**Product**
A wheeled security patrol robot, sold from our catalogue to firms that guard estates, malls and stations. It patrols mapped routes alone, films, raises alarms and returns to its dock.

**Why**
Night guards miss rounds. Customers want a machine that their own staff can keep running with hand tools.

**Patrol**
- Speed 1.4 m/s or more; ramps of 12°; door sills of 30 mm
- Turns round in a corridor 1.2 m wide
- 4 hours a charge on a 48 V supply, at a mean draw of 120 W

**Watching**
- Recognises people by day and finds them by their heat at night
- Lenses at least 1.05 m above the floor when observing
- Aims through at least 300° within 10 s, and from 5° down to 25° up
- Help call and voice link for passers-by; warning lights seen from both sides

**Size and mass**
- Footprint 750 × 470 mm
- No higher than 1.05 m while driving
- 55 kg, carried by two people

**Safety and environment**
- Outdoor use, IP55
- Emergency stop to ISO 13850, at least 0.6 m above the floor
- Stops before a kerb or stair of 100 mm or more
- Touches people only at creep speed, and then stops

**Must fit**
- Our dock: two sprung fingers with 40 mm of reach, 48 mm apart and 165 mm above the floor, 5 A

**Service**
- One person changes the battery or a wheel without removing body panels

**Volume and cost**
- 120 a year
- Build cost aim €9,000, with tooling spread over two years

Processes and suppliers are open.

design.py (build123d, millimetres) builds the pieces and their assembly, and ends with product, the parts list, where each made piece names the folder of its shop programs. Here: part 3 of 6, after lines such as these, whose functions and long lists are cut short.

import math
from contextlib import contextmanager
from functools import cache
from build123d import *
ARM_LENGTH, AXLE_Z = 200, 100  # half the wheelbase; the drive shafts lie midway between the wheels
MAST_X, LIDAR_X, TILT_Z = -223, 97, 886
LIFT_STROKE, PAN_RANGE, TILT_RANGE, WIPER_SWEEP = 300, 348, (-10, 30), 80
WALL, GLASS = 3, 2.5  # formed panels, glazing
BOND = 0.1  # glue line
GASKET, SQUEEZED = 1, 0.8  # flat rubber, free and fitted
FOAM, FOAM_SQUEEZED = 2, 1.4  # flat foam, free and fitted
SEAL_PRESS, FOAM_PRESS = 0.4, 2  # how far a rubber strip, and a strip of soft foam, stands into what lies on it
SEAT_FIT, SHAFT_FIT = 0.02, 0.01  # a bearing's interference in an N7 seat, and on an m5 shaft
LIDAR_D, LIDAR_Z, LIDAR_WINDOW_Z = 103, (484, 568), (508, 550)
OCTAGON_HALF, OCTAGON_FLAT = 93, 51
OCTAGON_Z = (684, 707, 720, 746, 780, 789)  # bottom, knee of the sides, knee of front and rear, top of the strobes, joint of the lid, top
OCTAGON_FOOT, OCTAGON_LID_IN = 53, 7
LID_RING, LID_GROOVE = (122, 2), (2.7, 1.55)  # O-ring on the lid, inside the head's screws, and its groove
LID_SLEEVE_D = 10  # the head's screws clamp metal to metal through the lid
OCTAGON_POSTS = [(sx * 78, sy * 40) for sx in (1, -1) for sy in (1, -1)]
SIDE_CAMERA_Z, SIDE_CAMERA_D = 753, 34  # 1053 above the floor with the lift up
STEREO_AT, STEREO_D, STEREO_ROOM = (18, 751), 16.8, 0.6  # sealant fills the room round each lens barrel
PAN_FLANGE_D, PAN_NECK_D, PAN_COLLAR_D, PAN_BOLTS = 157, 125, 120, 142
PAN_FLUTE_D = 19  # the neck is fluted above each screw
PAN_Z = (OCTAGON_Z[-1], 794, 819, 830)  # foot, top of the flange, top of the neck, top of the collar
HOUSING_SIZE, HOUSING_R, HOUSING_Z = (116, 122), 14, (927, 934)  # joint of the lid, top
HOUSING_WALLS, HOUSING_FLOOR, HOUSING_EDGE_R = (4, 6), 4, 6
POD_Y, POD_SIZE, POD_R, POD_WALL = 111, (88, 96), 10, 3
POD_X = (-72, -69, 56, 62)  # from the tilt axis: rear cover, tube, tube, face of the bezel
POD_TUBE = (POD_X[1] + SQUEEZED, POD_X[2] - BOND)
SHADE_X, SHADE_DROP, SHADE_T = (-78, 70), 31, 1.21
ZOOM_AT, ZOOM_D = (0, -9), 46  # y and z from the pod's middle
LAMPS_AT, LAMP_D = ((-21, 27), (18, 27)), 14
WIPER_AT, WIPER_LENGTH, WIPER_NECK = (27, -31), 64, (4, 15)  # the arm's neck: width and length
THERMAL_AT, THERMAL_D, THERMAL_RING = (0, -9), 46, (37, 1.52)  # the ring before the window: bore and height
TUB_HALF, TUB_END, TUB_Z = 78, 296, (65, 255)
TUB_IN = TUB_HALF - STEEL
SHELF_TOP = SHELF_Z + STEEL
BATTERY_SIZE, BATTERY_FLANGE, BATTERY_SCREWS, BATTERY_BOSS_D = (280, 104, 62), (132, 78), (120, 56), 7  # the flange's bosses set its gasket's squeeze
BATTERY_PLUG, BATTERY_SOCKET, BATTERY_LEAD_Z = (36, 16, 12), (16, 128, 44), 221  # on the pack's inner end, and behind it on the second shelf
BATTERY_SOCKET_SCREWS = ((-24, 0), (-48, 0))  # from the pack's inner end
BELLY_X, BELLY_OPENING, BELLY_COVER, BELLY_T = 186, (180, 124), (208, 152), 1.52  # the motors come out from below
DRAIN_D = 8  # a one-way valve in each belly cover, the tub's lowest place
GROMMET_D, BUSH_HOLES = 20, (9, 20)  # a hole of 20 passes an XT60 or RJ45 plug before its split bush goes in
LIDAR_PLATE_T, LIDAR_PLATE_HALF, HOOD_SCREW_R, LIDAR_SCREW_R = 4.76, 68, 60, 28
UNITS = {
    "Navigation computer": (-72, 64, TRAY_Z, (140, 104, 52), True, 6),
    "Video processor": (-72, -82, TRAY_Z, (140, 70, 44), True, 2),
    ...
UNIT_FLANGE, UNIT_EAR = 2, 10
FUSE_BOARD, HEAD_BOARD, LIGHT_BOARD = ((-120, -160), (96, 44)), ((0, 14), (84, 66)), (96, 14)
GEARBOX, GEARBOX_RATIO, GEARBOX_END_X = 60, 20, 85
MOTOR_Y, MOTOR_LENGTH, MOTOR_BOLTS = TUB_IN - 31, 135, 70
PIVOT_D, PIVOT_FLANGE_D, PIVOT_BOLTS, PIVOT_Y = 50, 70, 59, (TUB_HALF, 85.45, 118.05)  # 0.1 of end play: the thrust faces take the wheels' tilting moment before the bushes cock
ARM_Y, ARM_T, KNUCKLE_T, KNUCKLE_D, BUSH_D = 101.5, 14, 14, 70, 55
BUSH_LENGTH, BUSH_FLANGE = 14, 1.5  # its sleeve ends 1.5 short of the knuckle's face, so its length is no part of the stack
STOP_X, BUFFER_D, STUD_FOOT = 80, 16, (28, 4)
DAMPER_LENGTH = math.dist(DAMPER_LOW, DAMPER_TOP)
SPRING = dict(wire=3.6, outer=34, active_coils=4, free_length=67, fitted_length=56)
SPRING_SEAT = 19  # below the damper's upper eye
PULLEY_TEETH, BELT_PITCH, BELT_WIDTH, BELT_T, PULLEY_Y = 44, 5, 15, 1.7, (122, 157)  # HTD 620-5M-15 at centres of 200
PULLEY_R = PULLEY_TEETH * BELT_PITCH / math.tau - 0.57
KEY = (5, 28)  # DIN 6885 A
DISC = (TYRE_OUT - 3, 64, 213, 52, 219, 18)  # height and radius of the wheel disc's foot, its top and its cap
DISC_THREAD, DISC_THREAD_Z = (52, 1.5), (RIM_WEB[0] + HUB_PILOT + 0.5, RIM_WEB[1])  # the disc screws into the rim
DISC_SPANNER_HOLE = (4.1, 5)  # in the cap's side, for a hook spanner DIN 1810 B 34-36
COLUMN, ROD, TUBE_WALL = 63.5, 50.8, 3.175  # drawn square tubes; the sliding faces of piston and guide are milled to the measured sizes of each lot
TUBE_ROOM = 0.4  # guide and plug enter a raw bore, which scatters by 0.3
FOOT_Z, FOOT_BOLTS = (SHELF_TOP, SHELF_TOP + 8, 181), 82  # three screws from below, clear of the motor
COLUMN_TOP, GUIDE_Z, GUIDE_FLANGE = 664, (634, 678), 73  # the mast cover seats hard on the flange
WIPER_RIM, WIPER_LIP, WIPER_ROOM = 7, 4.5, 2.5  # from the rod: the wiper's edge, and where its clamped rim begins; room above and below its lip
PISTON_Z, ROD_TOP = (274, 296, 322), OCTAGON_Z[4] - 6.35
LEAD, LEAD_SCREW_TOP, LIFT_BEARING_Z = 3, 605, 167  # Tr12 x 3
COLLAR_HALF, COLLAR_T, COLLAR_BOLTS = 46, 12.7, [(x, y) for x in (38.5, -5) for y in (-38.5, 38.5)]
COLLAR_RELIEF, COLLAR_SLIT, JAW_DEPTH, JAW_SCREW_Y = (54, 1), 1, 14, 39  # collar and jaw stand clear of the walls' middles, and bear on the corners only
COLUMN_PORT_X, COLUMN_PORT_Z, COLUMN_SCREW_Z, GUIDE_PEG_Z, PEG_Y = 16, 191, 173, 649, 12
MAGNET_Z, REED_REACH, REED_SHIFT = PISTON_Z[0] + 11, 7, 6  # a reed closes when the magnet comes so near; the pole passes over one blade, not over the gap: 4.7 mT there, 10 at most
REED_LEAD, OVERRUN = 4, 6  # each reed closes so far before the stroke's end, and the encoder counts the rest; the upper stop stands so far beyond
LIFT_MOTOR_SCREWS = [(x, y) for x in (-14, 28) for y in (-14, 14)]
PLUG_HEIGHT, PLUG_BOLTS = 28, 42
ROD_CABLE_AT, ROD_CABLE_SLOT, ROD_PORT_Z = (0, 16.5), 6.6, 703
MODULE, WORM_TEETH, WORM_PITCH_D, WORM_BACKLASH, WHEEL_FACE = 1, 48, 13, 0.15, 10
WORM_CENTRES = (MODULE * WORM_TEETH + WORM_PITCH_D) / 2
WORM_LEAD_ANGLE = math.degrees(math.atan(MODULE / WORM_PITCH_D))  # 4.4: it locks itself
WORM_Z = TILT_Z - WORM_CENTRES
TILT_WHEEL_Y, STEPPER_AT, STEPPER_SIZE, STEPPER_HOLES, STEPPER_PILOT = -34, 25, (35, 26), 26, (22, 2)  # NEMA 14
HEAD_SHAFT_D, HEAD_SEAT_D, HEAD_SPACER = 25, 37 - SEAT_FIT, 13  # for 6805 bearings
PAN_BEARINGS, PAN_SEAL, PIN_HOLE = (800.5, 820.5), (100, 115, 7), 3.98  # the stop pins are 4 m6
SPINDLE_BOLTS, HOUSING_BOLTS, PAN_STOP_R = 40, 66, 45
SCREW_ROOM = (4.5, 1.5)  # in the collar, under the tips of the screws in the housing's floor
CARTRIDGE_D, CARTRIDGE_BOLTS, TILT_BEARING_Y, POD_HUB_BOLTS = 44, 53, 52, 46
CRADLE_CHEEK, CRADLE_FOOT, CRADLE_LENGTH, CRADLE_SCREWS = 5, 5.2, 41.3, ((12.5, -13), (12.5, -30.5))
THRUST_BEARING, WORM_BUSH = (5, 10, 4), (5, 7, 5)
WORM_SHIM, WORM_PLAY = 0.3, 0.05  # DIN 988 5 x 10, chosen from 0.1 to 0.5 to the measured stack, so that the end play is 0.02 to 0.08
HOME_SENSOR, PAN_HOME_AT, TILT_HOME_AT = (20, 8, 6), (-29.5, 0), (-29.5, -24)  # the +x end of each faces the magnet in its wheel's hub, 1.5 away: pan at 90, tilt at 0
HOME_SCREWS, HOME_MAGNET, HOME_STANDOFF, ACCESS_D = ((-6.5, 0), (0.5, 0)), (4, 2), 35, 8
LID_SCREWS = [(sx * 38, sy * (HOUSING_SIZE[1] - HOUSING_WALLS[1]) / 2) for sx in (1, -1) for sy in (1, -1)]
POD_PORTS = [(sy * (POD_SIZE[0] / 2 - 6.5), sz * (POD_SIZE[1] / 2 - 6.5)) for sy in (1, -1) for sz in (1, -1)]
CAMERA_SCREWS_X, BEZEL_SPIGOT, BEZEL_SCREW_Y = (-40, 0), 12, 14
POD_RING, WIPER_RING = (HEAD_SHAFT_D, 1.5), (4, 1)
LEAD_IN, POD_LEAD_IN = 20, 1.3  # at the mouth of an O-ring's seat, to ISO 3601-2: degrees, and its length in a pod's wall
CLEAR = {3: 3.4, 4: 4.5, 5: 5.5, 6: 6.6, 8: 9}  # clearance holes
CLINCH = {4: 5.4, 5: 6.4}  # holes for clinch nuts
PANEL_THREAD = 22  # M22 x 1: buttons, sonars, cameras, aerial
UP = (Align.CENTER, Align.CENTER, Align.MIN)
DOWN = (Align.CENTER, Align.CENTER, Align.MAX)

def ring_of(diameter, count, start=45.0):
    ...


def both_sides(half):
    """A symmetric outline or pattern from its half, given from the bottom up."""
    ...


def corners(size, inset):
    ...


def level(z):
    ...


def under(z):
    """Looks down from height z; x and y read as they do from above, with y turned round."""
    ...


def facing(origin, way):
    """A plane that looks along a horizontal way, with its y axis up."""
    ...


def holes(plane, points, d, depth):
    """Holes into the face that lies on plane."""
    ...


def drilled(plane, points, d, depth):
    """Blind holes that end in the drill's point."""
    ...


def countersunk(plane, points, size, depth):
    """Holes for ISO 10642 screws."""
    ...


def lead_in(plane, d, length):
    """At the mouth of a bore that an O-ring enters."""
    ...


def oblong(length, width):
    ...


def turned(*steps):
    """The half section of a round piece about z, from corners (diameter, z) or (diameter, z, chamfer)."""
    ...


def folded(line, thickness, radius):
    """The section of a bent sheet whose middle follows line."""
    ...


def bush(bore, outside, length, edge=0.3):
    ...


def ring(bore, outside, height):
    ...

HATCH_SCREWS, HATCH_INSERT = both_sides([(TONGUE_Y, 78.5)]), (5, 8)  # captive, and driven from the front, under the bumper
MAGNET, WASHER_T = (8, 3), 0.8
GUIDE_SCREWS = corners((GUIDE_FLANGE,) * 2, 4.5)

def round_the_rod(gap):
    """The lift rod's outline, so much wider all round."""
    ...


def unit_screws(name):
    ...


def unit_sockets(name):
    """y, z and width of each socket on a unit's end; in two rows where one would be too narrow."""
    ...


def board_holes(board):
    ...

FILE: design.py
def make_wheel_disc():
    """Screws into the rim until its foot seats, and covers the wheel's bolts; an O-ring under it locks it and seals the bearings."""
    (foot, foot_r, top, top_r, cap, cap_r), (spigot, pitch), end = DISC, DISC_THREAD, DISC_THREAD_Z[0]
    relief = (spigot - 1.6 * pitch, foot - 2.5)
    with BuildPart() as cover:
        revolve(turned((spigot - 12, end, 0.5), (spigot, end, 0.8), (spigot, relief[1]), relief, (relief[0], foot), (2 * foot_r, foot), (2 * foot_r, foot + 0.8), (2 * top_r, top),
                       (2 * cap_r, top), (2 * cap_r, cap, 1), (0, cap), (0, top - 4), (spigot - 12, top - 4)), Axis.Z)
        drilled(facing((-cap_r, 0, (top + cap - 1) / 2), (-1, 0, 0)), [(0, 0)], *DISC_SPANNER_HOLE)
    return cover.part


def make_rail_stud():
    """Stands out from the rail: a damper's upper eye or a rubber buffer sits on its pin. Its foot spreads the load on the sheet."""
    seat, clip, (foot_d, foot) = ARM_Y - 6, ARM_Y + 6.2, STUD_FOOT
    with BuildPart() as stud:
        revolve(turned((0, TUB_IN + 0.2), (10, TUB_IN + 0.2, 0.5), (10, TUB_HALF), (foot_d, TUB_HALF), (foot_d, TUB_HALF + foot, 0.5), (15, TUB_HALF + foot), (15, seat, 0.5),
                       (7.96, seat), (7.96, clip), (6, clip), (6, clip + 0.75), (7.96, clip + 0.75), (7.96, clip + 2.7, 0.5), (0, clip + 2.7)), Axis.Z)
    return stud.part


def make_damper_pin():
    head, clip = ARM_Y + 12, ARM_Y - 12.2
    with BuildPart() as pin:
        revolve(turned((0, clip - 2.7), (7.96, clip - 2.7, 0.5), (7.96, clip - 0.75), (6, clip - 0.75), (6, clip), (7.96, clip), (7.96, head), (12, head), (12, head + 2.5, 0.5), (0, head + 2.5)), Axis.Z)
    return pin.part


def make_coil_spring():
    return ring(SPRING["outer"] - 2 * SPRING["wire"], SPRING["outer"], SPRING["fitted_length"])


# ================================================================ lift
def square_tube(size, radius, low, high):
    with BuildPart() as tube:
        with BuildSketch(level(low)):
            RectangleRounded(size, size, radius)
            Rectangle(size - 2 * TUBE_WALL, size - 2 * TUBE_WALL, mode=Mode.SUBTRACT)
        extrude(amount=high - low)
    return tube.part


def side_faces(size, ways=((0, 1, 0), (0, -1, 0))):
    return [facing(Vector(way) * size / 2, way) for way in ways]


FORE_AND_AFT = ((1, 0, 0), (-1, 0, 0))
LIFT_STOP_Z = PISTON_Z[1] + LIFT_STROKE + OVERRUN + 1.5
COLUMN_PEGS = both_sides([(PEG_Y, GUIDE_PEG_Z), (PEG_Y, LIFT_STOP_Z)])  # screws whose tips hold the guide, and stop the piston


def make_lift_column():
    with BuildPart() as column:
        add(square_tube(COLUMN, 2, FOOT_Z[1], COLUMN_TOP))
        for face in side_faces(COLUMN, FORE_AND_AFT):
            holes(face, [(0, COLUMN_SCREW_Z)], CLEAR[5], TUBE_WALL)
            holes(face, COLUMN_PEGS, 3, TUBE_WALL)
        holes(side_faces(COLUMN)[0], [(0, COUPLING_SCREWS_Z[0])], 5.5, TUBE_WALL)  # for the key that frees the motor
        holes(side_faces(COLUMN)[0], [(-COLUMN_PORT_X, COLUMN_PORT_Z)], BUSH_HOLES[1], TUBE_WALL)
    return column.part


def make_lift_rod():
    with BuildPart() as rod:
        add(square_tube(ROD, TUBE_WALL, PISTON_Z[1], ROD_TOP))
        for face in side_faces(ROD, FORE_AND_AFT):
            countersunk(face, [(y, PISTON_Z[1] + 13) for y in (-16, 16)] + [(0, ROD_TOP - PLUG_HEIGHT / 2)], 3, TUBE_WALL)
        holes(Plane.YZ.offset(ROD / 2), [(0, ROD_PORT_Z)], BUSH_HOLES[1], TUBE_WALL)
    return rod.part


def make_lift_foot():
    """Holds the lead screw's bearing, and centres the column."""
    base, flange, top = FOOT_Z
    clip, seat = LIFT_BEARING_Z + 8, 26  # H7: the outer ring stands still, between shoulder and circlip
    with BuildPart() as foot:
        revolve(turned((22, base, 0.5), (95, base, 0.5), (95, flange, 0.5), (COLUMN - 2 * TUBE_WALL - 0.2, flange), (COLUMN - 2 * TUBE_WALL - 0.2, top, 1), (seat, top, 0.5), (seat, clip + 1.3), (27.2, clip + 1.3), (27.2, clip), (seat, clip),
                       (seat, LIFT_BEARING_Z), (22, LIFT_BEARING_Z)), Axis.Z)
        holes(level(flange), ring_of(FOOT_BOLTS, 3, 60), 5, flange - base)
        holes(under(base), LIFT_MOTOR_SCREWS, 3, flange - base)
        for face in side_faces(COLUMN - 2 * TUBE_WALL, FORE_AND_AFT):
            holes(face, [(0, COLUMN_SCREW_Z)], 5, 9)
        holes(side_faces(COLUMN)[0], [(0, z) for z in COUPLING_SCREWS_Z], 5.5, COLUMN / 2)
    return foot.part


COUPLING_Z = (SHELF_TOP + 2, LIFT_BEARING_Z)
COUPLING_SCREWS_Z = (148, 159)


def make_lift_coupling():
    low, high = COUPLING_Z
    with BuildPart() as coupling:
        revolve(turned((8, low, 0.5), (20, low, 0.5), (20, high - 1, 0.5), (14.5, high - 1), (14.5, high), (10, high, 0.3), (10, high - 14), (8, high - 14, 0.5)), Axis.Z)
        holes(side_faces(20)[0], [(0, z) for z in COUPLING_SCREWS_Z], 4, 10)
    return coupling.part


NUT_D, NUT_FLANGE_T, NUT_SCREW_X, SCREW_NOTCH = 18, 5, 14.5, (4.2, 1)  # the coupling's set screw stands in a notch of the lead screw, and so takes a pull


def make_lift_piston():
    """Carries the rod. The lead nut is screwed to its underside, so the self-locking screw holds the head both ways."""
    low, shoulder, top = PISTON_Z
    with BuildPart() as piston:
        for size, start, end in ((COLUMN - 2 * TUBE_WALL - 0.3, low, shoulder), (ROD - 2 * TUBE_WALL - 0.2, shoulder, top)):
            with BuildSketch(level(start)):
                RectangleRounded(size, size, 3)
            extrude(amount=end - start)
        holes(level(top), [(0, 0)], NUT_D + 0.3, top - low)
        with Locations((ROD_CABLE_AT[0], ROD_CABLE_AT[1] - ROD_CABLE_SLOT / 2, low)):  # the cable is laid in from the side
            Box(ROD_CABLE_SLOT, COLUMN / 2, top - low, align=(Align.CENTER, Align.MIN, Align.MIN), mode=Mode.SUBTRACT)
        holes(under(low), both_sides([(NUT_SCREW_X, 0)]), 4, 13)
        for face in side_faces(ROD - 2 * TUBE_WALL - 0.2, FORE_AND_AFT):
            holes(face, [(y, shoulder + 13) for y in (-16, 16)], 3, 9)
        holes(side_faces(COLUMN - 2 * TUBE_WALL - 0.3)[1], [(0, MAGNET_Z)], MAGNET[0] + 0.1, MAGNET[1] + 0.5)
    return piston.part


def make_lift_guide():
    low, top = GUIDE_Z
    with BuildPart() as guide:
        for size, start, end in ((COLUMN - 2 * TUBE_WALL - TUBE_ROOM, low, COLUMN_TOP), (GUIDE_FLANGE, COLUMN_TOP, top)):
            with BuildSketch(level(start)):
                RectangleRounded(size, size, 3 if start == low else 5)
                RectangleRounded(ROD + 0.25, ROD + 0.25, TUBE_WALL + 0.1, mode=Mode.SUBTRACT)
            extrude(amount=end - start)
        for gap, depth in ((WIPER_RIM + 0.2, SQUEEZED), (WIPER_LIP, SQUEEZED + WIPER_ROOM)):
            extrude(level(top) * round_the_rod(gap), amount=-depth, mode=Mode.SUBTRACT)
        holes(level(top), GUIDE_SCREWS, 3, 10)
        for face in side_faces(COLUMN, FORE_AND_AFT):
            holes(face, both_sides([(PEG_Y, GUIDE_PEG_Z)]), 3.2, 10)
    return guide.part


def make_rod_wiper():
    """Only its rim is clamped, in the guide's pocket. Its free lip lies 0.4 tight on the rod and bends aside: some 8 N of drag."""
    with BuildPart() as wiper:
        extrude(round_the_rod(WIPER_RIM), amount=GASKET)
        extrude(round_the_rod(-SEAL_PRESS), amount=GASKET, mode=Mode.SUBTRACT)
    return wiper.part


def make_column_collar():
    """Bolted to the deck, and open to the rear. The jaw presses the column into it through the tube's side walls, so that the bore keeps its size."""
    end = COLLAR_SLIT - COLUMN / 2
    with BuildPart() as collar:
        with BuildSketch() as plan:
            with Locations((end, 0)):
                Rectangle(COLLAR_HALF - end, 2 * COLLAR_HALF, align=(Align.MIN, Align.CENTER))
            fillet(plan.vertices().group_by(Axis.X)[-1], 7.5)
            with Locations((COLUMN / 2, 0)):
                RectangleRounded(2 * COLUMN, COLUMN + 0.3, 1.5, align=(Align.MAX, Align.CENTER), mode=Mode.SUBTRACT)
                SlotOverall(COLLAR_RELIEF[0], 2 * COLLAR_RELIEF[1], rotation=90, mode=Mode.SUBTRACT)
        extrude(amount=COLLAR_T)
        holes(level(COLLAR_T), COLLAR_BOLTS, CLEAR[5], COLLAR_T)
        holes(facing((end, 0, COLLAR_T / 2), (-1, 0, 0)), both_sides([(JAW_SCREW_Y, 0)]), 5, 13)
    return collar.part


def make_collar_jaw():
    """About the column's axis; two screws draw it across the slit."""
    with BuildPart() as jaw:
        with BuildSketch() as plan:
            with Locations((-COLUMN / 2, 0)):
                Rectangle(JAW_DEPTH, 2 * COLLAR_HALF, align=(Align.MAX, Align.CENTER))
                fillet(plan.vertices(), 1.5)
                SlotOverall(COLLAR_RELIEF[0], 2 * COLLAR_RELIEF[1], rotation=90, mode=Mode.SUBTRACT)
        extrude(amount=COLLAR_T)
        holes(facing((-COLUMN / 2 - JAW_DEPTH, 0, COLLAR_T / 2), (-1, 0, 0)), both_sides([(JAW_SCREW_Y, 0)]), CLEAR[5], JAW_DEPTH)
    return jaw.part


def make_rod_plug():
    size = ROD - 2 * TUBE_WALL - TUBE_ROOM
    with BuildPart() as plug:
        with BuildSketch():
            RectangleRounded(size, size, 2)
        extrude(amount=PLUG_HEIGHT)
        holes(level(PLUG_HEIGHT), [(0, 0)], 22, PLUG_HEIGHT)
        holes(level(PLUG_HEIGHT), ring_of(PLUG_BOLTS, 4), 5, 10)
        for face in side_faces(size, FORE_AND_AFT):
            holes(face, [(0, PLUG_HEIGHT / 2)], 3, size / 2)
    return plug.part


CARRIER_PORTS = ring_of(96, 4, 0)


def make_head_carrier():
    thickness = OCTAGON_Z[4] - ROD_TOP
    top = level(thickness)
    with BuildPart() as carrier:
        with BuildSketch() as outline:
            Rectangle(2 * OCTAGON_HALF - 12, 2 * OCTAGON_HALF - 12)
            chamfer(outline.vertices(), OCTAGON_HALF - OCTAGON_FLAT - 2)
            with Locations(*CARRIER_PORTS):
                Circle(17, mode=Mode.SUBTRACT)
        extrude(amount=thickness)
        holes(top, [(0, 0)], 22, thickness)
        countersunk(top, ring_of(PLUG_BOLTS, 4), 5, thickness)
        holes(top, ring_of(PAN_BOLTS, 4), 5, thickness)
        holes(top, OCTAGON_POSTS, CLEAR[4], thickness)
    return carrier.part


# ================================================================ surround module
def octagon_plan(inset):
    with BuildSketch(mode=Mode.PRIVATE) as plan:
        Rectangle(2 * (OCTAGON_HALF - inset), 2 * (OCTAGON_HALF - inset))
        chamfer(plan.vertices(), OCTAGON_HALF - OCTAGON_FLAT - 0.6 * inset)
    return plan.sketch


@cache
def octagon(inset):
    bottom, side_knee, knee, _, joint, top = OCTAGON_Z
    half, flat, foot = OCTAGON_HALF, OCTAGON_FLAT, OCTAGON_FOOT
    with BuildPart() as body:
        extrude(level(bottom + inset) * octagon_plan(inset), amount=joint - bottom)
        for a in (1, -1):
            planes = [Plane((a * half, 0, knee), z_dir=(a * (knee - bottom), 0, foot - half)), Plane((0, a * half, side_knee), z_dir=(0, a * (side_knee - bottom), foot - half))]
            planes += [Plane((a * foot, b * foot, bottom), z_dir=(a * (knee - bottom), b * (knee - bottom), 2 * foot - half - flat)) for b in (1, -1)]
            for plane in planes:
                split(bisect_by=plane.offset(-inset), keep=Keep.BOTTOM)
        split(bisect_by=level(joint + inset), keep=Keep.BOTTOM)
    return body.part


def strobe_room(grow):
    """Where the right strobe lens takes the place of the housing's wall."""
    bottom, side_knee, knee, strobe, _, _ = OCTAGON_Z
    notch = OCTAGON_FLAT - (knee - side_knee)
    with BuildPart() as room:
        with BuildSketch(Plane.XZ.offset(OCTAGON_FLAT - 4 - grow)):
            Polygon(*both_sides([(OCTAGON_HALF + 2, bottom), (OCTAGON_HALF + 2, strobe), (OCTAGON_FLAT - 2, strobe), (OCTAGON_FLAT - 2, knee), (notch, side_knee + 3)]), align=None)
            offset(amount=grow, kind=Kind.INTERSECTION)
        extrude(amount=60, dir=(0, -1, 0))
        extrude(offset(section(octagon(0), level(bottom + WALL), mode=Mode.PRIVATE), -grow, mode=Mode.PRIVATE), amount=10, both=True, mode=Mode.SUBTRACT)
    return room.part


STROBE_BOARD_AT = (41, 707)  # y and z


def make_surround_housing():
    bottom, _, _, _, joint, _ = OCTAGON_Z
    with BuildPart() as housing:
        add(octagon(0))
        add(octagon(WALL), mode=Mode.SUBTRACT)
        split(bisect_by=level(joint - FOAM_SQUEEZED), keep=Keep.BOTTOM)
        with BuildPart():
            with Locations(*[(x, y, ROD_TOP) for x, y in OCTAGON_POSTS]):  # posts, and blocks for the strobe boards
                Cylinder(5, ROD_TOP - bottom, align=DOWN)
            with Locations(*[(sx * 40, sy * (STROBE_BOARD_AT[0] - 3), bottom) for sx in (1, -1) for sy in (1, -1)]):
                Box(10, 6, STROBE_BOARD_AT[1] + 7 - bottom, align=UP)
            add(octagon(1), mode=Mode.INTERSECT)
        for turn in (0, 180):
            add(strobe_room(BOND).rotate(Axis.Z, turn), mode=Mode.SUBTRACT)
        with BuildSketch(level(bottom)):
            RectangleRounded(ROD + 1, ROD + 1, 3.5)
        extrude(amount=WALL, mode=Mode.SUBTRACT)
        holes(level(ROD_TOP), OCTAGON_POSTS, 2.9, 12)
        for face in side_faces(2 * OCTAGON_HALF, ((0, 1, 0), (0, -1, 0), (-1, 0, 0))):
            holes(face, [(0, SIDE_CAMERA_Z)], PANEL_THREAD + 0.4, WALL)
        holes(Plane.YZ.offset(OCTAGON_HALF), both_sides([STEREO_AT]), STEREO_D + STEREO_ROOM, WALL)
    return housing.part


def make_strobe_lens():
    with BuildPart() as lens:
        add(octagon(0))
        add(octagon(WALL), mode=Mode.SUBTRACT)
        add(strobe_room(0), mode=Mode.INTERSECT)
        split(bisect_by=level(OCTAGON_Z[0] + WALL + 0.7))
    return lens.part


def make_surround_gasket():
    with BuildPart() as gasket:
        extrude(octagon_plan(0.3), amount=FOAM)
        extrude(octagon_plan(5.5), amount=FOAM, mode=Mode.SUBTRACT)
    return gasket.part


def make_surround_lid():
    joint, top = OCTAGON_Z[4:]
    with BuildPart() as lid:
        for z, inset in ((joint, 0), (joint + 1.5, 0), (top, OCTAGON_LID_IN)):
            with BuildSketch(level(z)):
                add(octagon_plan(inset))
        loft(ruled=True)
        with BuildSketch(level(top)):
            Circle(sum(LID_RING) / 2 + LID_GROOVE[0] / 2)
            Circle(sum(LID_RING) / 2 - LID_GROOVE[0] / 2, mode=Mode.SUBTRACT)
        extrude(amount=-LID_GROOVE[1], mode=Mode.SUBTRACT)
        holes(level(top), [(0, 0)], 22, top - joint)
        holes(level(top), ring_of(PAN_BOLTS, 4), LID_SLEEVE_D + 2 * BOND, top - joint)
        holes(under(joint), OCTAGON_POSTS, 8, 3.5)  # room for screw heads
    return lid.part


def make_lid_sleeve():
    """Bonded into the lid: the pan base stands on four of them, on the head carrier.."""
    return bush(CLEAR[5], LID_SLEEVE_D, OCTAGON_Z[5] - OCTAGON_Z[4])


# ================================================================ pan-tilt head
def make_pan_base():
    (foot, flange, neck, _), (_, seat, width) = PAN_Z, PAN_SEAL
    with BuildPart() as base:
        revolve(turned((22, foot, 0.5), (PAN_FLANGE_D, foot, 0.5), (PAN_FLANGE_D, flange, 0.8), (PAN_NECK_D, flange), (PAN_NECK_D, neck, 1), (seat, neck, 0.8), (seat, neck - width - 0.5),
                       (seat - 2, neck - width - 0.5), (seat - 2, flange), (22, flange, 0.5)), Axis.Z)
        holes(level(neck), ring_of(PAN_BOLTS, 4), PAN_FLUTE_D, neck - flange)
        countersunk(level(flange), ring_of(PAN_BOLTS, 4), 5, flange - foot)
        holes(level(flange), ring_of(SPINDLE_BOLTS, 4), 4, flange - foot)
        holes(level(flange), [(-PAN_STOP_R, 0)], PIN_HOLE, flange - foot)
    return base.part


PAN_WHEEL_TOP = WORM_Z + WHEEL_FACE / 2
WHEEL_HUB = WORM_Z - PAN_BEARINGS[1] - 7 - HEAD_SPACER  # from the middle of the teeth to the end of the hub
WHEEL_SCREW = (WHEEL_HUB + WHEEL_FACE / 2) / 2


def flat_for_screw(z, turn=0):
    """For a set screw, on the -x side of a head shaft."""
    with Locations(Rot(0, 0, turn) * Pos(0.8 - HEAD_SHAFT_D / 2, 0, z)):
        Box(5, 20, 7, align=(Align.MAX, Align.CENTER, Align.CENTER), mode=Mode.SUBTRACT)


def make_pan_spindle():
    """Stands still."""
    foot, clip = PAN_Z[1], PAN_WHEEL_TOP
    with BuildPart() as spindle:
        revolve(turned((16, foot, 1), (52, foot, 0.5), (52, foot + 4, 0.5), (28.5, foot + 4), (28.5, PAN_BEARINGS[0]), (HEAD_SHAFT_D, PAN_BEARINGS[0]), 
                       (HEAD_SHAFT_D, clip), (23.9, clip), (23.9, clip + 1.3), (HEAD_SHAFT_D, clip + 1.3), (HEAD_SHAFT_D, clip + 3.8, 0.8), (16, clip + 3.8, 1)), Axis.Z)
        countersunk(level(foot + 4), ring_of(SPINDLE_BOLTS, 4), 4, 4)
        flat_for_screw(WORM_Z - WHEEL_SCREW)
    return spindle.part


def make_pan_collar():
    """A shoulder between its two bearings carries the head, and holds it down."""
    _, _, neck, top = PAN_Z
    (low, high), under_seal = PAN_BEARINGS, neck - PAN_SEAL[2] - 1.5
    with BuildPart() as collar:
        revolve(turned((HEAD_SEAT_D, low, 0.5), (50, low, 0.5), (50, under_seal), (PAN_SEAL[0], under_seal, 1), (PAN_SEAL[0], neck + 0.6), (PAN_COLLAR_D, neck + 0.6, 0.5), (PAN_COLLAR_D, top, 0.5),
                       (HEAD_SEAT_D, top, 0.5), (HEAD_SEAT_D, high), (33, high), (33, low + 7), (HEAD_SEAT_D, low + 7)), Axis.Z)
        holes(level(top), ring_of(HOUSING_BOLTS, 4), 4, 10)
        holes(level(top), [(PAN_STOP_R, 0)], PIN_HOLE, top - under_seal)
        drilled(level(top), cradle_screws() + home_screws(PAN_HOME_AT), *SCREW_ROOM)
    return collar.part


def make_head_inner_spacer():
    return bush(HEAD_SHAFT_D + 0.1, 28.5, HEAD_SPACER)


PAN_DRIVE = Pos(WORM_CENTRES, STEPPER_AT, WORM_Z)  # the motor's face; its shaft points along -y
TILT_DRIVE = Pos(STEPPER_AT, TILT_WHEEL_Y, WORM_Z) * Rot(0, 0, -90)
HOUSING_FLOOR_Z, HOUSING_RIM_Z = PAN_Z[3] + HOUSING_FLOOR, HOUSING_Z[0] - SQUEEZED
HOUSING_BACK = facing((-HOUSING_SIZE[0] / 2, 0, WORM_Z - WHEEL_SCREW), (-1, 0, 0))


def cradle_screws():
    return [tuple((drive * Pos(x, y)).position)[:2] for drive in (PAN_DRIVE, TILT_DRIVE) for x, y in CRADLE_SCREWS]


def home_screws(at):
    return [(at[0] + x, at[1] + y) for x, y in HOME_SCREWS]


def housing_inside(inset=0.0):
    with BuildSketch(mode=Mode.PRIVATE) as inside:
        RectangleRounded(*(size - 2 * (wall + inset) for size, wall in zip(HOUSING_SIZE, HOUSING_WALLS)), 9.7 - inset)
    return inside.sketch


def make_head_housing():
    low, top = PAN_Z[3], HOUSING_RIM_Z
    with BuildPart() as housing:
        with BuildSketch(level(low)):
            RectangleRounded(*HOUSING_SIZE, HOUSING_R)
        extrude(amount=top - low)
        fillet(housing.edges().group_by(Axis.Z)[0], HOUSING_FLOOR)
        extrude(level(HOUSING_FLOOR_Z) * housing_inside(), amount=top - low, mode=Mode.SUBTRACT)
        floor = level(HOUSING_FLOOR_Z)
        holes(floor, [(0, 0)], 36, HOUSING_FLOOR)
        countersunk(floor, ring_of(HOUSING_BOLTS, 4), 4, HOUSING_FLOOR)
        holes(floor, cradle_screws(), 4, HOUSING_FLOOR)
        holes(floor, home_screws(PAN_HOME_AT), 3, HOUSING_FLOOR)
        holes(HOUSING_BACK, [(0, 0)], ACCESS_D, HOUSING_WALLS[0])  # for the key of the pan wheel's set screw
        holes(level(top), LID_SCREWS, 3, 7)
        for face in side_faces(HOUSING_SIZE[1]):
            holes(face, [(0, TILT_Z)], CARTRIDGE_D, HOUSING_WALLS[1])
            holes(face, [(x, TILT_Z + z) for x, z in ring_of(CARTRIDGE_BOLTS, 3, 90)], 3, HOUSING_WALLS[1])
    return housing.part


def make_head_gasket():
    with BuildPart() as gasket:
        with BuildSketch():
            RectangleRounded(*HOUSING_SIZE, HOUSING_R)
            add(housing_inside(), mode=Mode.SUBTRACT)
        extrude(amount=GASKET)
        holes(level(GASKET), LID_SCREWS, CLEAR[3], GASKET)
    return gasket.part


LID_SPIGOT = 4


def make_head_lid():
    joint, top = HOUSING_Z
    with BuildPart() as lid:
        with BuildSketch(level(joint)):
            RectangleRounded(*HOUSING_SIZE, HOUSING_R)
        extrude(amount=top - joint)
        fillet(lid.edges().group_by(Axis.Z)[-1], HOUSING_EDGE_R)
        extrude(level(joint) * housing_inside(0.15), amount=-LID_SPIGOT)
        holes(level(top), LID_SCREWS, CLEAR[3], top - joint)
        holes(level(top), LID_SCREWS, 5.8, top - joint - 2.5)
        holes(under(joint - LID_SPIGOT), [(x, -y) for x, y in (*board_holes(HEAD_BOARD), *home_screws(TILT_HOME_AT))], 3, 6)
    return lid.part


def make_tilt_cartridge():
    """A bearing inside, a lip seal outside.."""
    wall = HOUSING_SIZE[1] / 2
    with BuildPart() as cartridge:
        revolve(turned((HEAD_SEAT_D, TILT_BEARING_Y, 0.5), (CARTRIDGE_D - 0.05, TILT_BEARING_Y, 0.5), (CARTRIDGE_D - 0.05, wall), (62, wall, 0.3), (62, wall + 5, 0.8), (32, wall + 5, 0.5), (32, TILT_BEARING_Y + 7), (HEAD_SEAT_D, TILT_BEARING_Y + 7)), Axis.Z)
        countersunk(level(wall + 5), ring_of(CARTRIDGE_BOLTS, 3, 90), 3, 5)
    return cartridge.part


POD_IN = POD_Y - POD_SIZE[0] / 2 + POD_WALL  # the inside of a pod's inner wall
POD_HUB_LENGTH = 14


def make_tilt_shaft():
    """Hollow: the cameras' cables enter by its window. Its z is the head's y.."""
    end, clip, d = POD_IN + POD_HUB_LENGTH, TILT_BEARING_Y, HEAD_SHAFT_D + SHAFT_FIT
    with BuildPart() as shaft:
        revolve(turned((17, -end, 1), (d, -end, 0.8), (d, clip - 1.3), (23.9, clip - 1.3), (23.9, clip), (d, clip), (d, end, 0.8), (17, end, 1)), Axis.Z)
        for z in (end - 5, 5 - end):
            flat_for_screw(z)
        flat_for_screw(TILT_WHEEL_Y + WHEEL_SCREW, 90)
        extrude(Plane((0, 0, 10), x_dir=(0, 0, 1), z_dir=(-1, 0, 0)) * oblong(44, 12), amount=HEAD_SHAFT_D, mode=Mode.SUBTRACT)
    return shaft.part


def make_pod_hub():
    with BuildPart() as hub:
        revolve(turned((HEAD_SHAFT_D + 0.04, 0, 0.5), (55, 0, 0.5), (55, 5, 0.5), (38, 5), (38, POD_HUB_LENGTH, 0.5), (HEAD_SHAFT_D + 0.04, POD_HUB_LENGTH, 0.5)), Axis.Z)
        holes(level(5), ring_of(POD_HUB_BOLTS, 3, 0), 3, 5)
        holes(Plane((-19, 0, 0), x_dir=(0, 1, 0), z_dir=(-1, 0, 0)), [(0, 5 - POD_HUB_LENGTH)], 5, 12)
    return hub.part


def tooth_outline():
    """The worm wheel's involute teeth, in the plane of the wheel."""
    pitch, pressure = MODULE * WORM_TEETH / 2, math.radians(20)
    base, root = pitch * math.cos(pressure), pitch - 1.25 * MODULE
    involute = lambda angle: math.tan(angle) - angle
    side_of_tooth = [(r, (math.pi * MODULE / 2 - WORM_BACKLASH) / (2 * pitch) + involute(pressure) - involute(math.acos(base / r))) for r in (root, pitch, pitch + MODULE)]
    with BuildSketch(mode=Mode.PRIVATE) as teeth:
        with BuildLine():
            for k in range(WORM_TEETH):
                rising, falling, following = ([(r * math.cos(a := math.tau * n / WORM_TEETH + side * half), r * math.sin(a)) for r, half in side_of_tooth] for n, side in ((k, -1), (k, 1), (k + 1, -1)))
                ThreePointArc(*rising)
                Line(rising[2], falling[2])
                ThreePointArc(*falling[::-1])
                Line(falling[0], following[0])
        make_face()
    return teeth.sketch


HOME_MARK = facing((0, -18, -WHEEL_SCREW), (0, -1, 0))  # on a worm wheel's hub


def make_worm_wheel():
    """Pan and tilt share it.."""
    twist = math.degrees(WHEEL_FACE * math.tan(math.radians(WORM_LEAD_ANGLE)) / (MODULE * WORM_TEETH / 2))
    with BuildPart() as wheel:
        add(Solid.extrude_linear_with_rotation((Pos(0, 0, -WHEEL_FACE / 2) * Rot(0, 0, -twist / 2) * tooth_outline()).face(), (0, 0, 0), (0, 0, WHEEL_FACE), twist))
        revolve(turned((0, -WHEEL_HUB), (36, -WHEEL_HUB, 0.5), (36, -WHEEL_FACE / 2), (0, -WHEEL_FACE / 2)), Axis.Z)
        holes(level(WHEEL_FACE / 2), [(0, 0)], HEAD_SHAFT_D + 0.04, WHEEL_FACE + WHEEL_HUB)
        holes(Plane((-18, 0, 0), x_dir=(0, 1, 0), z_dir=(-1, 0, 0)), [(0, WHEEL_SCREW)], 5, 10)
        drilled(HOME_MARK, [(0, 0)], HOME_MAGNET[0] + 0.1, HOME_MAGNET[1] + 0.2)
    return wheel.part


WORM_SPAN, WORM_HUB = (-6.7, 5.5), (10.3, 16)  # along its axis, from the mesh toward the motor
WORM_NECK_D, WORM_BEVEL = WORM_PITCH_D - 2.5 * MODULE - 0.4, 1.4  # both ends are bevelled at 30 degrees to below the root, so that the thread ends blunt


def worm_blank():
    (start, end), tip, neck = WORM_SPAN, WORM_PITCH_D + 2 * MODULE, WORM_NECK_D
    return turned((0, start), (neck, start), (tip, start + WORM_BEVEL), (tip, end - WORM_BEVEL), (neck, end), (neck, WORM_HUB[0]), (13, WORM_HUB[0]), (13, WORM_HUB[1], 0.5), (0, WORM_HUB[1]))


def make_worm():
    """One start, right hand."""
    lead, pitch_r = math.pi * MODULE, WORM_PITCH_D / 2
    root_r, slope = pitch_r - 1.25 * MODULE, math.tan(math.radians(20))
    with BuildPart() as worm:
        revolve(worm_blank(), Axis.Z)
        with BuildSketch(Plane.XZ, mode=Mode.PRIVATE) as gap:
            Polygon(*[(r, side * (lead / 4 + (r - pitch_r) * slope)) for r, side in ((root_r, -1), (pitch_r + 1.3, -1), (pitch_r + 1.3, 1), (root_r, 1))], align=None)
        turn = Solid.sweep(gap.sketch.face(), Wire([Edge.make_helix(lead, lead, pitch_r)]), is_frenet=True)
        for k in range(-3, 2):
            add(turn.moved(Pos(0, 0, k * lead)), mode=Mode.SUBTRACT)
        add(Solid.sweep(gap.sketch.face(), Wire([Edge.make_helix(lead, lead / 2, pitch_r)]), is_frenet=True).moved(Pos(0, 0, 2 * lead)), mode=Mode.SUBTRACT)
        holes(level(WORM_HUB[1]), [(0, 0)], 5, WORM_HUB[1] - WORM_SPAN[0])
        holes(Plane((0, 6.5, 0), x_dir=(1, 0, 0), z_dir=(0, 1, 0)), [(0, -sum(WORM_HUB) / 2)], 3, 6.5)
    return worm.part


def make_worm_cradle():
    """The worm runs between its cheeks on two thrust bearings, so that no thrust reaches the motor. About the motor's face, with the shaft along -y.."""
    floor, half = HOUSING_FLOOR_Z - WORM_Z, STEPPER_SIZE[0] / 2
    far, narrow = STEPPER_AT - WORM_SPAN[0] + THRUST_BEARING[2] + WORM_SHIM + WORM_PLAY, WORM_PITCH_D / 2
    with BuildPart() as cradle:
        with BuildSketch(Plane.XZ):
            Polygon((-half, floor), (half, floor), (half, half), (-half, half), align=None)
            with Locations((0, half + 5), (-half - 5, 0)):  # room for the wheel, above for tilt and beside for pan
                Circle(10, mode=Mode.SUBTRACT)
        extrude(amount=CRADLE_CHEEK)
        with Locations((-narrow, -CRADLE_LENGTH, floor)):
            Box(half + narrow, CRADLE_LENGTH, CRADLE_FOOT, align=Align.MIN)
            Box(2 * narrow + 3, CRADLE_LENGTH - far, narrow - floor, align=Align.MIN)
        fillet(cradle.edges().filter_by(Axis.Y).sort_by_distance((narrow + 3, 1 - CRADLE_LENGTH, floor + CRADLE_FOOT))[0], 6.5)
        motor_face = facing((0, 0, 0), (0, 1, 0))
        holes(motor_face, [(0, 0)], STEPPER_PILOT[0] + 0.1, STEPPER_PILOT[1] + 0.2)
        holes(motor_face, [(0, 0)], WORM_BUSH[1], CRADLE_LENGTH)
        holes(motor_face, corners((STEPPER_HOLES,) * 2, 0), CLEAR[3], CRADLE_CHEEK)
        holes(level(floor + CRADLE_FOOT), CRADLE_SCREWS, 5, CRADLE_FOOT)  # wide, to set the mesh
    return cradle.part


def pod_section(inset):
    """The outside of a pod, or with inset its inside, clear of the screw ports."""
    with BuildSketch(mode=Mode.PRIVATE) as section:
        Rectangle(POD_SIZE[0] - 2 * inset, POD_SIZE[1] - 2 * inset)
        if inset:
            chamfer(section.vertices(), 12 - 0.6 * (inset - POD_WALL))
        else:
            fillet(section.vertices(), POD_R)
    return section.sketch


def ring_seat(bore, cord):
    """The hole that squeezes an O-ring by a fifth on its shaft."""
    return round(bore + 1.6 * cord, 1)

def pod_tube(inward):
    """About the tilt axis; inward is the side on which the head's housing lies."""
    rear, front = POD_TUBE
    with BuildPart() as tube:
        extrude(Plane.YZ.offset(rear) * pod_section(0), amount=front - rear)
        extrude(Plane.YZ.offset(rear) * pod_section(POD_WALL), amount=front - rear, mode=Mode.SUBTRACT)
        holes(facing((rear, 0, 0), (-1, 0, 0)), POD_PORTS, 3, 9)
        wall = Plane((0, inward * POD_SIZE[0] / 2, 0), x_dir=(1, 0, 0), z_dir=(0, inward, 0))
        holes(wall, [(0, 0)], ring_seat(*POD_RING), POD_WALL)
        lead_in(wall, ring_seat(*POD_RING), POD_LEAD_IN)
        countersunk(wall, ring_of(POD_HUB_BOLTS, 3, 0), 3, POD_WALL)
        countersunk(under(-POD_SIZE[1] / 2), pod_floor_screws(), 3, POD_WALL)
    return tube.part


def pod_floor_screws():
    return [(x, 0) for x in CAMERA_SCREWS_X] + [(POD_X[2] - BEZEL_SPIGOT / 2, side * BEZEL_SCREW_Y) for side in (1, -1)]


def make_zoom_pod():
    return pod_tube(-1)


def make_thermal_pod():
    return pod_tube(1)


def make_pod_gasket():
    """One under each back.."""
    with BuildPart() as gasket:
        extrude(pod_section(0), amount=GASKET)
        extrude(pod_section(POD_WALL), amount=GASKET, mode=Mode.SUBTRACT)
        holes(level(GASKET), POD_PORTS, CLEAR[3], GASKET)
    return gasket.part


def make_pod_back():
    with BuildPart() as back:
        extrude(pod_section(0), amount=3.04)
        holes(level(3.04), POD_PORTS, CLEAR[3], 3.04)
    return back.part


def pod_bezel(window, d):
    """Its face lies on z = 0 and looks along +z; its spigot is bonded into the tube with sealant, all round."""
    thickness = POD_X[3] - POD_X[2]
    with BuildPart() as bezel:
        extrude(pod_section(0), amount=-thickness)
        extrude(level(-thickness) * pod_section(POD_WALL + 0.15), amount=-BEZEL_SPIGOT)
        holes(level(0), [window], d + 0.2, 3)
        holes(level(0), [window], d - 4, thickness + BEZEL_SPIGOT)
        holes(Plane((0, POD_WALL + 0.15 - POD_SIZE[1] / 2, -thickness - BEZEL_SPIGOT / 2), x_dir=(1, 0, 0), z_dir=(0, -1, 0)), both_sides([(BEZEL_SCREW_Y, 0)]), 3, 7)
    return bezel.part


WIPER_MOTOR_D, WIPER_SEAT = 12, 5


def make_zoom_bezel():
    depth = POD_X[3] - POD_X[2] + BEZEL_SPIGOT
    with BuildPart() as bezel:
        add(pod_bezel(ZOOM_AT, ZOOM_D))
        holes(level(0), LAMPS_AT, LAMP_D + 0.1, depth)
        holes(level(0), [WIPER_AT], 4.2, depth)
        holes(under(-depth), [(WIPER_AT[0], -WIPER_AT[1])], WIPER_MOTOR_D + 0.1, depth - WIPER_SEAT)
        holes(under(-WIPER_SEAT), [(WIPER_AT[0], -WIPER_AT[1])], ring_seat(*WIPER_RING), 1.4 * WIPER_RING[1])
    return bezel.part


def make_thermal_bezel():
    return pod_bezel(THERMAL_AT, THERMAL_D)


def make_thermal_ring():
    return ring(THERMAL_RING[0], THERMAL_D - 0.2, THERMAL_RING[1])


def make_sunshade():
    """The left one; turned round, the right one."""
    side, top = (size / 2 + BOND + SHADE_T / 2 for size in POD_SIZE)
    with BuildPart() as shade:
        extrude(Plane.YZ * folded([(side, top - SHADE_DROP), (side, top), (POD_R - side - 3, top)], SHADE_T, POD_R + BOND), amount=(SHADE_X[1] - SHADE_X[0]) / 2, both=True)
        fillet(shade.edges().group_by(Axis.Z)[0].filter_by(Axis.Y), 6)
    return shade.part


def make_wiper_arm():
    """About its pivot, with its underside on z = 0."""
    with BuildPart() as arm:
        with BuildSketch():
            Circle(6.5)
            Rectangle(WIPER_NECK[0], WIPER_LENGTH / 2, align=(Align.CENTER, Align.MIN))
            with Locations((0, (WIPER_LENGTH + WIPER_NECK[1]) / 2)):
                SlotOverall(WIPER_LENGTH - WIPER_NECK[1], 7, rotation=90)
        extrude(amount=4.76)
        holes(level(4.76), [(0, 0)], 4, 4.76)
        holes(Plane((0, -6.5, 2.38), x_dir=(1, 0, 0), z_dir=(0, -1, 0)), [(0, 0)], 2, 6.5)
    return arm.part


# ================================================================ bought parts, to catalogue sizes
CAP_HEAD = {3: 5.5, 4: 7, 5: 8.5, 6: 10, 8: 13}
HEX_KEY = {2: 1.5, 3: 2.5, 4: 3, 5: 4, 6: 5, 8: 6}


def screw(kind, d, length):
    """ISO 4762 (cap), ISO 7380 (button), ISO 10642 (countersunk), ISO 4026 (set), or a tapping screw with a pan head."""
    tip = [(0, -length), (d, -length, 0.12 * d)]
    head = {"cap": lambda: [(d, 0), (CAP_HEAD[d], 0), (CAP_HEAD[d], d, 0.1 * d), (0, d)],
            "button": lambda: [(d, 0), (min(1.9 * d, 10.5), 0), (min(1.9 * d, 10.5), 0.1 * d), (1.6 * d, 0.34 * d), (0.9 * d, 0.55 * d), (0, 0.55 * d)],
            "countersunk": lambda: [(d, -0.62 * d), (2.24 * d, 0), (0, 0)],
            "set": lambda: [(d, 0), (0, 0)],
            "tapping": lambda: [(d, 0), (1.9 * d, 0), (1.9 * d, 0.48 * d), (1.25 * d, 0.83 * d), (0, 0.83 * d)]}[kind]()
    with BuildPart() as bolt:
        revolve(turned(*([(0, -length), (0.2 * d, -length), (d, 0.8 * d - length)] if kind == "tapping" else tip), *head), Axis.Z)
        with BuildSketch(level(head[-1][1])):
            if kind == "tapping":
                Rectangle(d, 0.2 * d)
                Rectangle(0.2 * d, d)
            else:
                RegularPolygon((HEX_KEY[d] if kind == "cap" else d / 2 if kind == "set" else 0.625 * d) / 2, 6, major_radius=False)
        extrude(amount=-0.42 * d, mode=Mode.SUBTRACT)
    return bolt.part


def nut(d, across, height):
    with BuildPart() as part:
        with BuildSketch():
            RegularPolygon(across / 2, 6, major_radius=False)
            Circle(d / 2, mode=Mode.SUBTRACT)
        extrude(amount=height)
    return part.part


def clinch_nut(d, across):
    with BuildPart() as part:
        revolve(turned((d, -0.9), (CLINCH[d], -0.9), (CLINCH[d], 0), (across, 0), (across, 2), (d, 2)), Axis.Z)
    return part.part


def heat_set_insert():
    with BuildPart() as brass:
        revolve(turned((4, 0), (HATCH_INSERT[0], 0), (HATCH_INSERT[0], -HATCH_INSERT[1]), (4, -HATCH_INSERT[1])), Axis.Z)
    return brass.part


def o_ring(bore, cord):
    with BuildPart() as rubber:
        Torus((bore + cord) / 2, cord / 2)
    return rubber.part


def lip_seal(shaft, outside, width):
    """As sold: its lip is narrower than the shaft, and its rubber coat wider than the seat."""
    return ring(shaft - 0.12 * (outside - shaft), outside + 0.25, width)


def circlip(bore, outside, thickness, mouth):
    with BuildPart() as clip:
        add(ring(bore, outside, thickness))
        Box(outside, mouth, thickness, align=(Align.MIN, Align.CENTER, Align.MIN), mode=Mode.SUBTRACT)
    return clip.part


BEARINGS = {"6000": (10, 15.1, 26, 8), "6003": (17, 22.8, 35, 10), "6004": (20, 27, 42, 12), "6805": (25, 28.8, 37, 7)}  # bore, inner ring, outside, width


def inner_ring(kind):
    bore, shoulder, _, width = BEARINGS[kind]
    return ring(bore, shoulder, width)


def outer_ring(kind):
    _, shoulder, outside, width = BEARINGS[kind]
    return ring(shoulder + 0.2, outside, width)


def parallel_key():
    with BuildPart() as key:
        extrude(Plane((-3, 0, 0), x_dir=(0, 0, 1), z_dir=(1, 0, 0)) * oblong(KEY[1], KEY[0]), amount=KEY[0])
    return key.part


def keyed_bore(d, low, high):
    holes(level(high), [(0, 0)], d, high - low)
    with Locations((0, 0, low)):
        Box(d / 2 + 2.3, KEY[0], high - low, align=(Align.MIN, Align.CENTER, Align.MIN), mode=Mode.SUBTRACT)


GEARBOX_FACE = TUB_IN - MOTOR_Y


def gearbox():
    """Bevel-planetary, with a hollow output along z and its input along x."""
    with BuildPart() as case:
        Box(GEARBOX, GEARBOX, 2 * GEARBOX_FACE)
        chamfer(case.edges().filter_by(Axis.Z), 2)
        with Locations(Plane.YZ.offset(GEARBOX / 2)):
            Cylinder(28, GEARBOX_END_X - GEARBOX / 2, align=UP)
        with BuildSketch(Plane.YZ.offset(GEARBOX_END_X)):
            RectangleRounded(GEARBOX, GEARBOX, 4)
        extrude(amount=-16)
        holes(level(GEARBOX_FACE), [(0, 0)], 25.1, 2 * GEARBOX_FACE - 4)
        holes(level(GEARBOX_FACE), ring_of(PIVOT_BOLTS, 4), 4, 12)
        holes(Plane.YZ.offset(GEARBOX_END_X), [(0, 0)], 20, GEARBOX_END_X)
        holes(Plane.YZ.offset(GEARBOX_END_X - 4.9), [(0, 0)], 24.1, GEARBOX_END_X - 4.9)
        holes(Plane.YZ.offset(GEARBOX_END_X), [(0, 0)], 50, 3.5)
        holes(Plane.YZ.offset(GEARBOX_END_X), ring_of(MOTOR_BOLTS, 4), 4, 11)
    return case.part


def gearbox_output():
    with BuildPart() as sleeve:
        with Locations((0, 0, 4.1 - GEARBOX_FACE)):
            Cylinder(12.5, 2 * GEARBOX_FACE - 4.6, align=UP)
        keyed_bore(14, -GEARBOX_FACE, GEARBOX_FACE)
    return sleeve.part


def gearbox_input():
    with BuildPart() as pinion:
        revolve(turned((0, 5), (24, 5), (24, 36), (12, 36), (12, GEARBOX_END_X - 12.7), (0, GEARBOX_END_X - 12.7)), Axis.Z)
        keyed_bore(14, 5, 31)
    return pinion.part


def drive_motor():
    """60 mm servo flange: pilot 50, four holes on 70, shaft 14. Brake and encoder lie at its far end."""
    with BuildPart() as case:
        with BuildSketch():
            RectangleRounded(GEARBOX, GEARBOX, 4)
        extrude(amount=-8)
        with BuildSketch(level(-8)) as frame:
            Rectangle(GEARBOX, GEARBOX)
            chamfer(frame.vertices(), 16.5)
        extrude(amount=8 - MOTOR_LENGTH)
        Cylinder(25, 3, align=UP)
        with Locations((10, 0, -MOTOR_LENGTH), (-10, 0, -MOTOR_LENGTH), (0, 14, -MOTOR_LENGTH)):  # keyed sockets: power, encoder, brake
            Cylinder(7, 10, align=DOWN)
        holes(level(3), [(0, 0)], 14.1, MOTOR_LENGTH - 5)
        holes(level(-12), [(0, 0)], 31, 62)
        holes(level(0), ring_of(MOTOR_BOLTS, 4), CLEAR[4], 8)
    return case.part


def drive_rotor():
    with BuildPart() as rotor:
        revolve(turned((0, 9 - MOTOR_LENGTH), (14, 9 - MOTOR_LENGTH), (14, -73.9), (30, -73.9), (30, -12.1), (14, -12.1), (14, 30, 0.5), (0, 30)), Axis.Z)
        with Locations((0, 0, 8)):
            Box(9, KEY[0], 20, align=(Align.MIN, Align.CENTER, Align.MIN))
    return rotor.part


def pulley(bore, width, flanged):
    """HTD 5M. The flanged one guides the belt; the plain one slides into its loop."""
    with BuildPart() as wheel:
        with BuildSketch():
            Circle(PULLEY_R)
            with PolarLocations(PULLEY_R - 0.6, PULLEY_TEETH):
                Circle(1.55, mode=Mode.SUBTRACT)
        extrude(amount=width)
        if flanged:
            with Locations((0, 0, 0), (0, 0, width - 1)):
                Cylinder(PULLEY_R + 2.5, 1, align=UP)
        keyed_bore(bore, 0, width)
    return wheel.part


def belt():
    with BuildPart() as band:
        with BuildSketch(), Locations((ARM_LENGTH / 2, 0)):
            SlotCenterToCenter(ARM_LENGTH, 2 * (PULLEY_R + BELT_T))
            SlotCenterToCenter(ARM_LENGTH, 2 * PULLEY_R, mode=Mode.SUBTRACT)
        extrude(amount=BELT_WIDTH / 2, both=True)
    return band.part


def pivot_bush():
    with BuildPart() as bearing:
        sleeve = BUSH_LENGTH - BUSH_FLANGE
        revolve(turned((PIVOT_D, -BUSH_FLANGE), (66, -BUSH_FLANGE), (66, 0), (BUSH_D + 0.06, 0), (BUSH_D + 0.06, sleeve, 0.5), (PIVOT_D, sleeve)), Axis.Z)
    return bearing.part


def damper_body():
    """Hangs from its upper eye, whose axis is y."""
    with BuildPart() as body:
        revolve(turned((0, -6), (12, -6), (12, -10), (PANEL_THREAD, -10, 1), (PANEL_THREAD, -54), (8.1, -54), (8.1, -16), (0, -16)), Axis.Z)
        Cylinder(8, 12, rotation=(90, 0, 0))
        Cylinder(4, 12, rotation=(90, 0, 0), mode=Mode.SUBTRACT)
    return body.part


def damper_rod():
    seat = -SPRING_SEAT - SPRING["fitted_length"]
    with BuildPart() as rod:
        revolve(turned((0, -35), (8, -35), (8, seat + 3), (26, seat + 3), (26, seat), (35, seat), (35, seat - 3), (14, seat - 8), (14, 22 - DAMPER_LENGTH), (0, 22 - DAMPER_LENGTH)), Axis.Z)
        with BuildSketch(Plane.XZ), Locations((0, -DAMPER_LENGTH)):
            Circle(9)
            Rectangle(18, 24, align=(Align.CENTER, Align.MIN))
            Circle(4, mode=Mode.SUBTRACT)
        extrude(amount=12, both=True)
        with Locations((0, 0, 18 - DAMPER_LENGTH)):
            Box(20, ARM_T + 0.4, 30, align=DOWN, mode=Mode.SUBTRACT)
    return rod.part


def lead_screw():
    shoulder = LIFT_BEARING_Z + 8
    with BuildPart() as spindle:
        revolve(turned((0, COUPLING_Z[1] - 13.5), (9.98, COUPLING_Z[1] - 13.5, 0.5), (9.98, LIFT_BEARING_Z - 0.5), (10 + SHAFT_FIT, LIFT_BEARING_Z), (10 + SHAFT_FIT, shoulder),
                       (12, shoulder), (12, LEAD_SCREW_TOP, 1.5), (0, LEAD_SCREW_TOP)), Axis.Z)
        with Locations((0, 5 - SCREW_NOTCH[1], COUPLING_SCREWS_Z[1])):
            Box(10, 2, SCREW_NOTCH[0], align=(Align.CENTER, Align.MIN, Align.CENTER), mode=Mode.SUBTRACT)
    return spindle.part


def lead_nut():
    with BuildPart() as bronze:
        extrude(oblong(2 * NUT_SCREW_X + 9, NUT_D + 2), amount=-NUT_FLANGE_T)
        Cylinder(NUT_D / 2, 24, align=UP)
        holes(level(24), [(0, 0)], 12.1, 24 + NUT_FLANGE_T)
        holes(level(0), both_sides([(NUT_SCREW_X, 0)]), CLEAR[4], NUT_FLANGE_T)
    return bronze.part


LIFT_MOTOR_H = 36


def lift_motor():
    """Hangs under its shelf, with the output at the origin."""
    with BuildPart() as case:
        with BuildSketch(), Locations((8, 0)):
            RectangleRounded(58, 40, 4)
        extrude(amount=-LIFT_MOTOR_H)
        with Locations(Plane((37, 0, -19), z_dir=(1, 0, 0))):
            Cylinder(15.5, 70, align=UP)
        holes(level(0), [(0, 0)], 8.1, 30)
        holes(level(0), LIFT_MOTOR_SCREWS, CLEAR[3], LIFT_MOTOR_H)
    return case.part


def flatted_shaft(d, low, high, flat_from, flat_to=None):
    with BuildPart() as shaft:
        revolve(turned((0, low), (d, low), (d, high, 0.3), (0, high)), Axis.Z)
        with Locations((0, d / 2 - 0.5, flat_from)):
            Box(d, 2, (flat_to or high) - flat_from, align=(Align.CENTER, Align.MIN, Align.MIN), mode=Mode.SUBTRACT)
    return shaft.part


def stepper():
    """NEMA 14; its shaft points along +z."""
    side, length = STEPPER_SIZE
    with BuildPart() as case:
        with BuildSketch() as frame:
            Rectangle(side, side)
            chamfer(frame.vertices(), 3)
        extrude(amount=-length)
        Cylinder(STEPPER_PILOT[0] / 2, STEPPER_PILOT[1], align=UP)
        holes(level(STEPPER_PILOT[1]), [(0, 0)], 5.1, length)
        holes(level(0), corners((STEPPER_HOLES,) * 2, 0), 3, 4.5)
    return case.part


def block(*size):
    with BuildPart() as solid:
        with BuildSketch():
            RectangleRounded(size[0], size[1], min(size[:2]) / 8)
        extrude(amount=size[2])
    return solid.part


def boxed_unit(name):
    """A case with two mounting ears, and keyed sockets on its +x end."""
    x, y, _, (length, width, height), finned, _ = UNITS[name]
    with BuildPart() as unit:
        Box(length, width + 2 * UNIT_EAR, UNIT_FLANGE, align=UP)
        with BuildSketch():
            RectangleRounded(length, width, 3)
        extrude(amount=height)
        if finned:
            with Locations((0, 0, height)), GridLocations(1, 9, 1, int(width / 9) - 1):
                Box(length, 5, 6, align=DOWN, mode=Mode.SUBTRACT)
        for across, up, wide in unit_sockets(name):
            with Locations((length / 2 - 3, across, up)):
                Box(7, wide, 10, align=(Align.MIN, Align.CENTER, Align.CENTER))
        holes(level(UNIT_FLANGE), [(a - x, b - y) for a, b in unit_screws(name)], CLEAR[4], UNIT_FLANGE)
    return unit.part


def battery_plug(play):
    """Tapered, so that it finds its socket; its root lies on z = 0, and it points to -z."""
    width, height, length = BATTERY_PLUG
    with BuildPart() as plug:
        with BuildSketch():
            RectangleRounded(width + 2 * play, height + 2 * play, 5 + play)
        extrude(amount=-length - play, taper=10)
    return plug.part


def battery():
    """Slides in from the front, and plugs itself in inside the tub; its origin is the middle of its flange's seat."""
    length, width, height = BATTERY_SIZE
    with BuildPart() as pack:
        with BuildSketch():
            RectangleRounded(width, height, 5)
        extrude(amount=-length)
        with BuildSketch():
            RectangleRounded(*BATTERY_FLANGE, 5)
        extrude(amount=3)
        with Locations(*corners(BATTERY_SCREWS, 0)):
            Cylinder(BATTERY_BOSS_D / 2, FOAM_SQUEEZED, align=DOWN)
        with BuildSketch(Plane.XZ), Locations((0, 12)):  # handle
            RectangleRounded(90, 22, 6)
            with Locations((0, -4)):
                Rectangle(76, 18, mode=Mode.SUBTRACT)
        extrude(amount=7, both=True)
        with Locations((0, 0, -length)):
            add(battery_plug(0))
        holes(level(3), corners(BATTERY_SCREWS, 0), CLEAR[4], 3 + FOAM_SQUEEZED)
    return pack.part


def battery_socket():
    """Its origin lies on the shelf, under the pack's inner end; two flared cheeks lead the pack in."""
    (depth, width, height), gap, cheek = BATTERY_SOCKET, 0.5, BATTERY_SIZE[1] / 2 + 0.5
    with BuildPart() as socket:
        with BuildSketch():
            Polygon(*[(x, y) for y, x in both_sides([(width / 2, -depth), (width / 2, 34), (width / 2 - 2, 34), (cheek, 12), (cheek, -gap)])], align=None)
        extrude(amount=height, dir=(0, 0, 1))
        with Locations((-depth, 0, 0)):
            Box(-BATTERY_SOCKET_SCREWS[1][0] - depth + 8, 24, 3, align=(Align.MAX, Align.CENTER, Align.MIN))
        with Locations(facing((0, 0, BATTERY_SIZE[2] / 2), (1, 0, 0))):
            add(battery_plug(0.3), mode=Mode.SUBTRACT)
        holes(level(3), BATTERY_SOCKET_SCREWS, CLEAR[4], 3)
    return socket.part


def drain_valve():
    """Its cap lies under the cover, on z = 0: water pushes out through a slit in it, and spray shuts the slit."""
    with BuildPart() as rubber:
        revolve(turned((5, -BELLY_T), (DRAIN_D + 0.4, -BELLY_T, 0.3), (DRAIN_D + 0.4, 0), (DRAIN_D + 6, 0), (DRAIN_D + 6, 0.6), (DRAIN_D, 1.8), (0, 1.8), (0, 1), (5, 1)), Axis.Z)
    return rubber.part


def panel_part(*front, behind=28):
    """A part that is held in a panel by an M22 x 1 nut; front is its profile before the panel."""
    with BuildPart() as part:
        revolve(turned((0, -behind), (PANEL_THREAD, -behind, 1), (PANEL_THREAD, 0), *front), Axis.Z)
    return part.part


def side_camera():
    with BuildPart() as camera:
        add(panel_part((SIDE_CAMERA_D, 0), (SIDE_CAMERA_D, 7, 1.5), (24, 7), (20, 4), (0, 4)))
        with Locations((0, 0, 1)):
            Sphere(8)
    return camera.part


def stereo_camera():
    with BuildPart() as camera:
        add(block(2 * STEREO_AT[0] + 24, 24, 18).moved(Pos(0, 0, -18)))
        with Locations(*both_sides([(STEREO_AT[0], 0)])):
            Cylinder(STEREO_D / 2, 1, align=UP)
            Cone(5, 3, 2.5, align=UP)
    return camera.part


def lidar():
    """Its window lies a little deeper than the rings of its foot and its top."""
    height, low, high = (z - LIDAR_Z[0] for z in (LIDAR_Z[1], *LIDAR_WINDOW_Z))
    with BuildPart() as scanner:
        revolve(turned((0, -12), (16, -12), (16, 0), (LIDAR_D, 0, 1), (LIDAR_D, low), (LIDAR_D - 2, low), (LIDAR_D - 2, high), (LIDAR_D, high), (LIDAR_D, height, 1), (0, height)), Axis.Z)
        holes(under(0), ring_of(2 * LIDAR_SCREW_R, 3, 0), 4, 8)
    return scanner.part
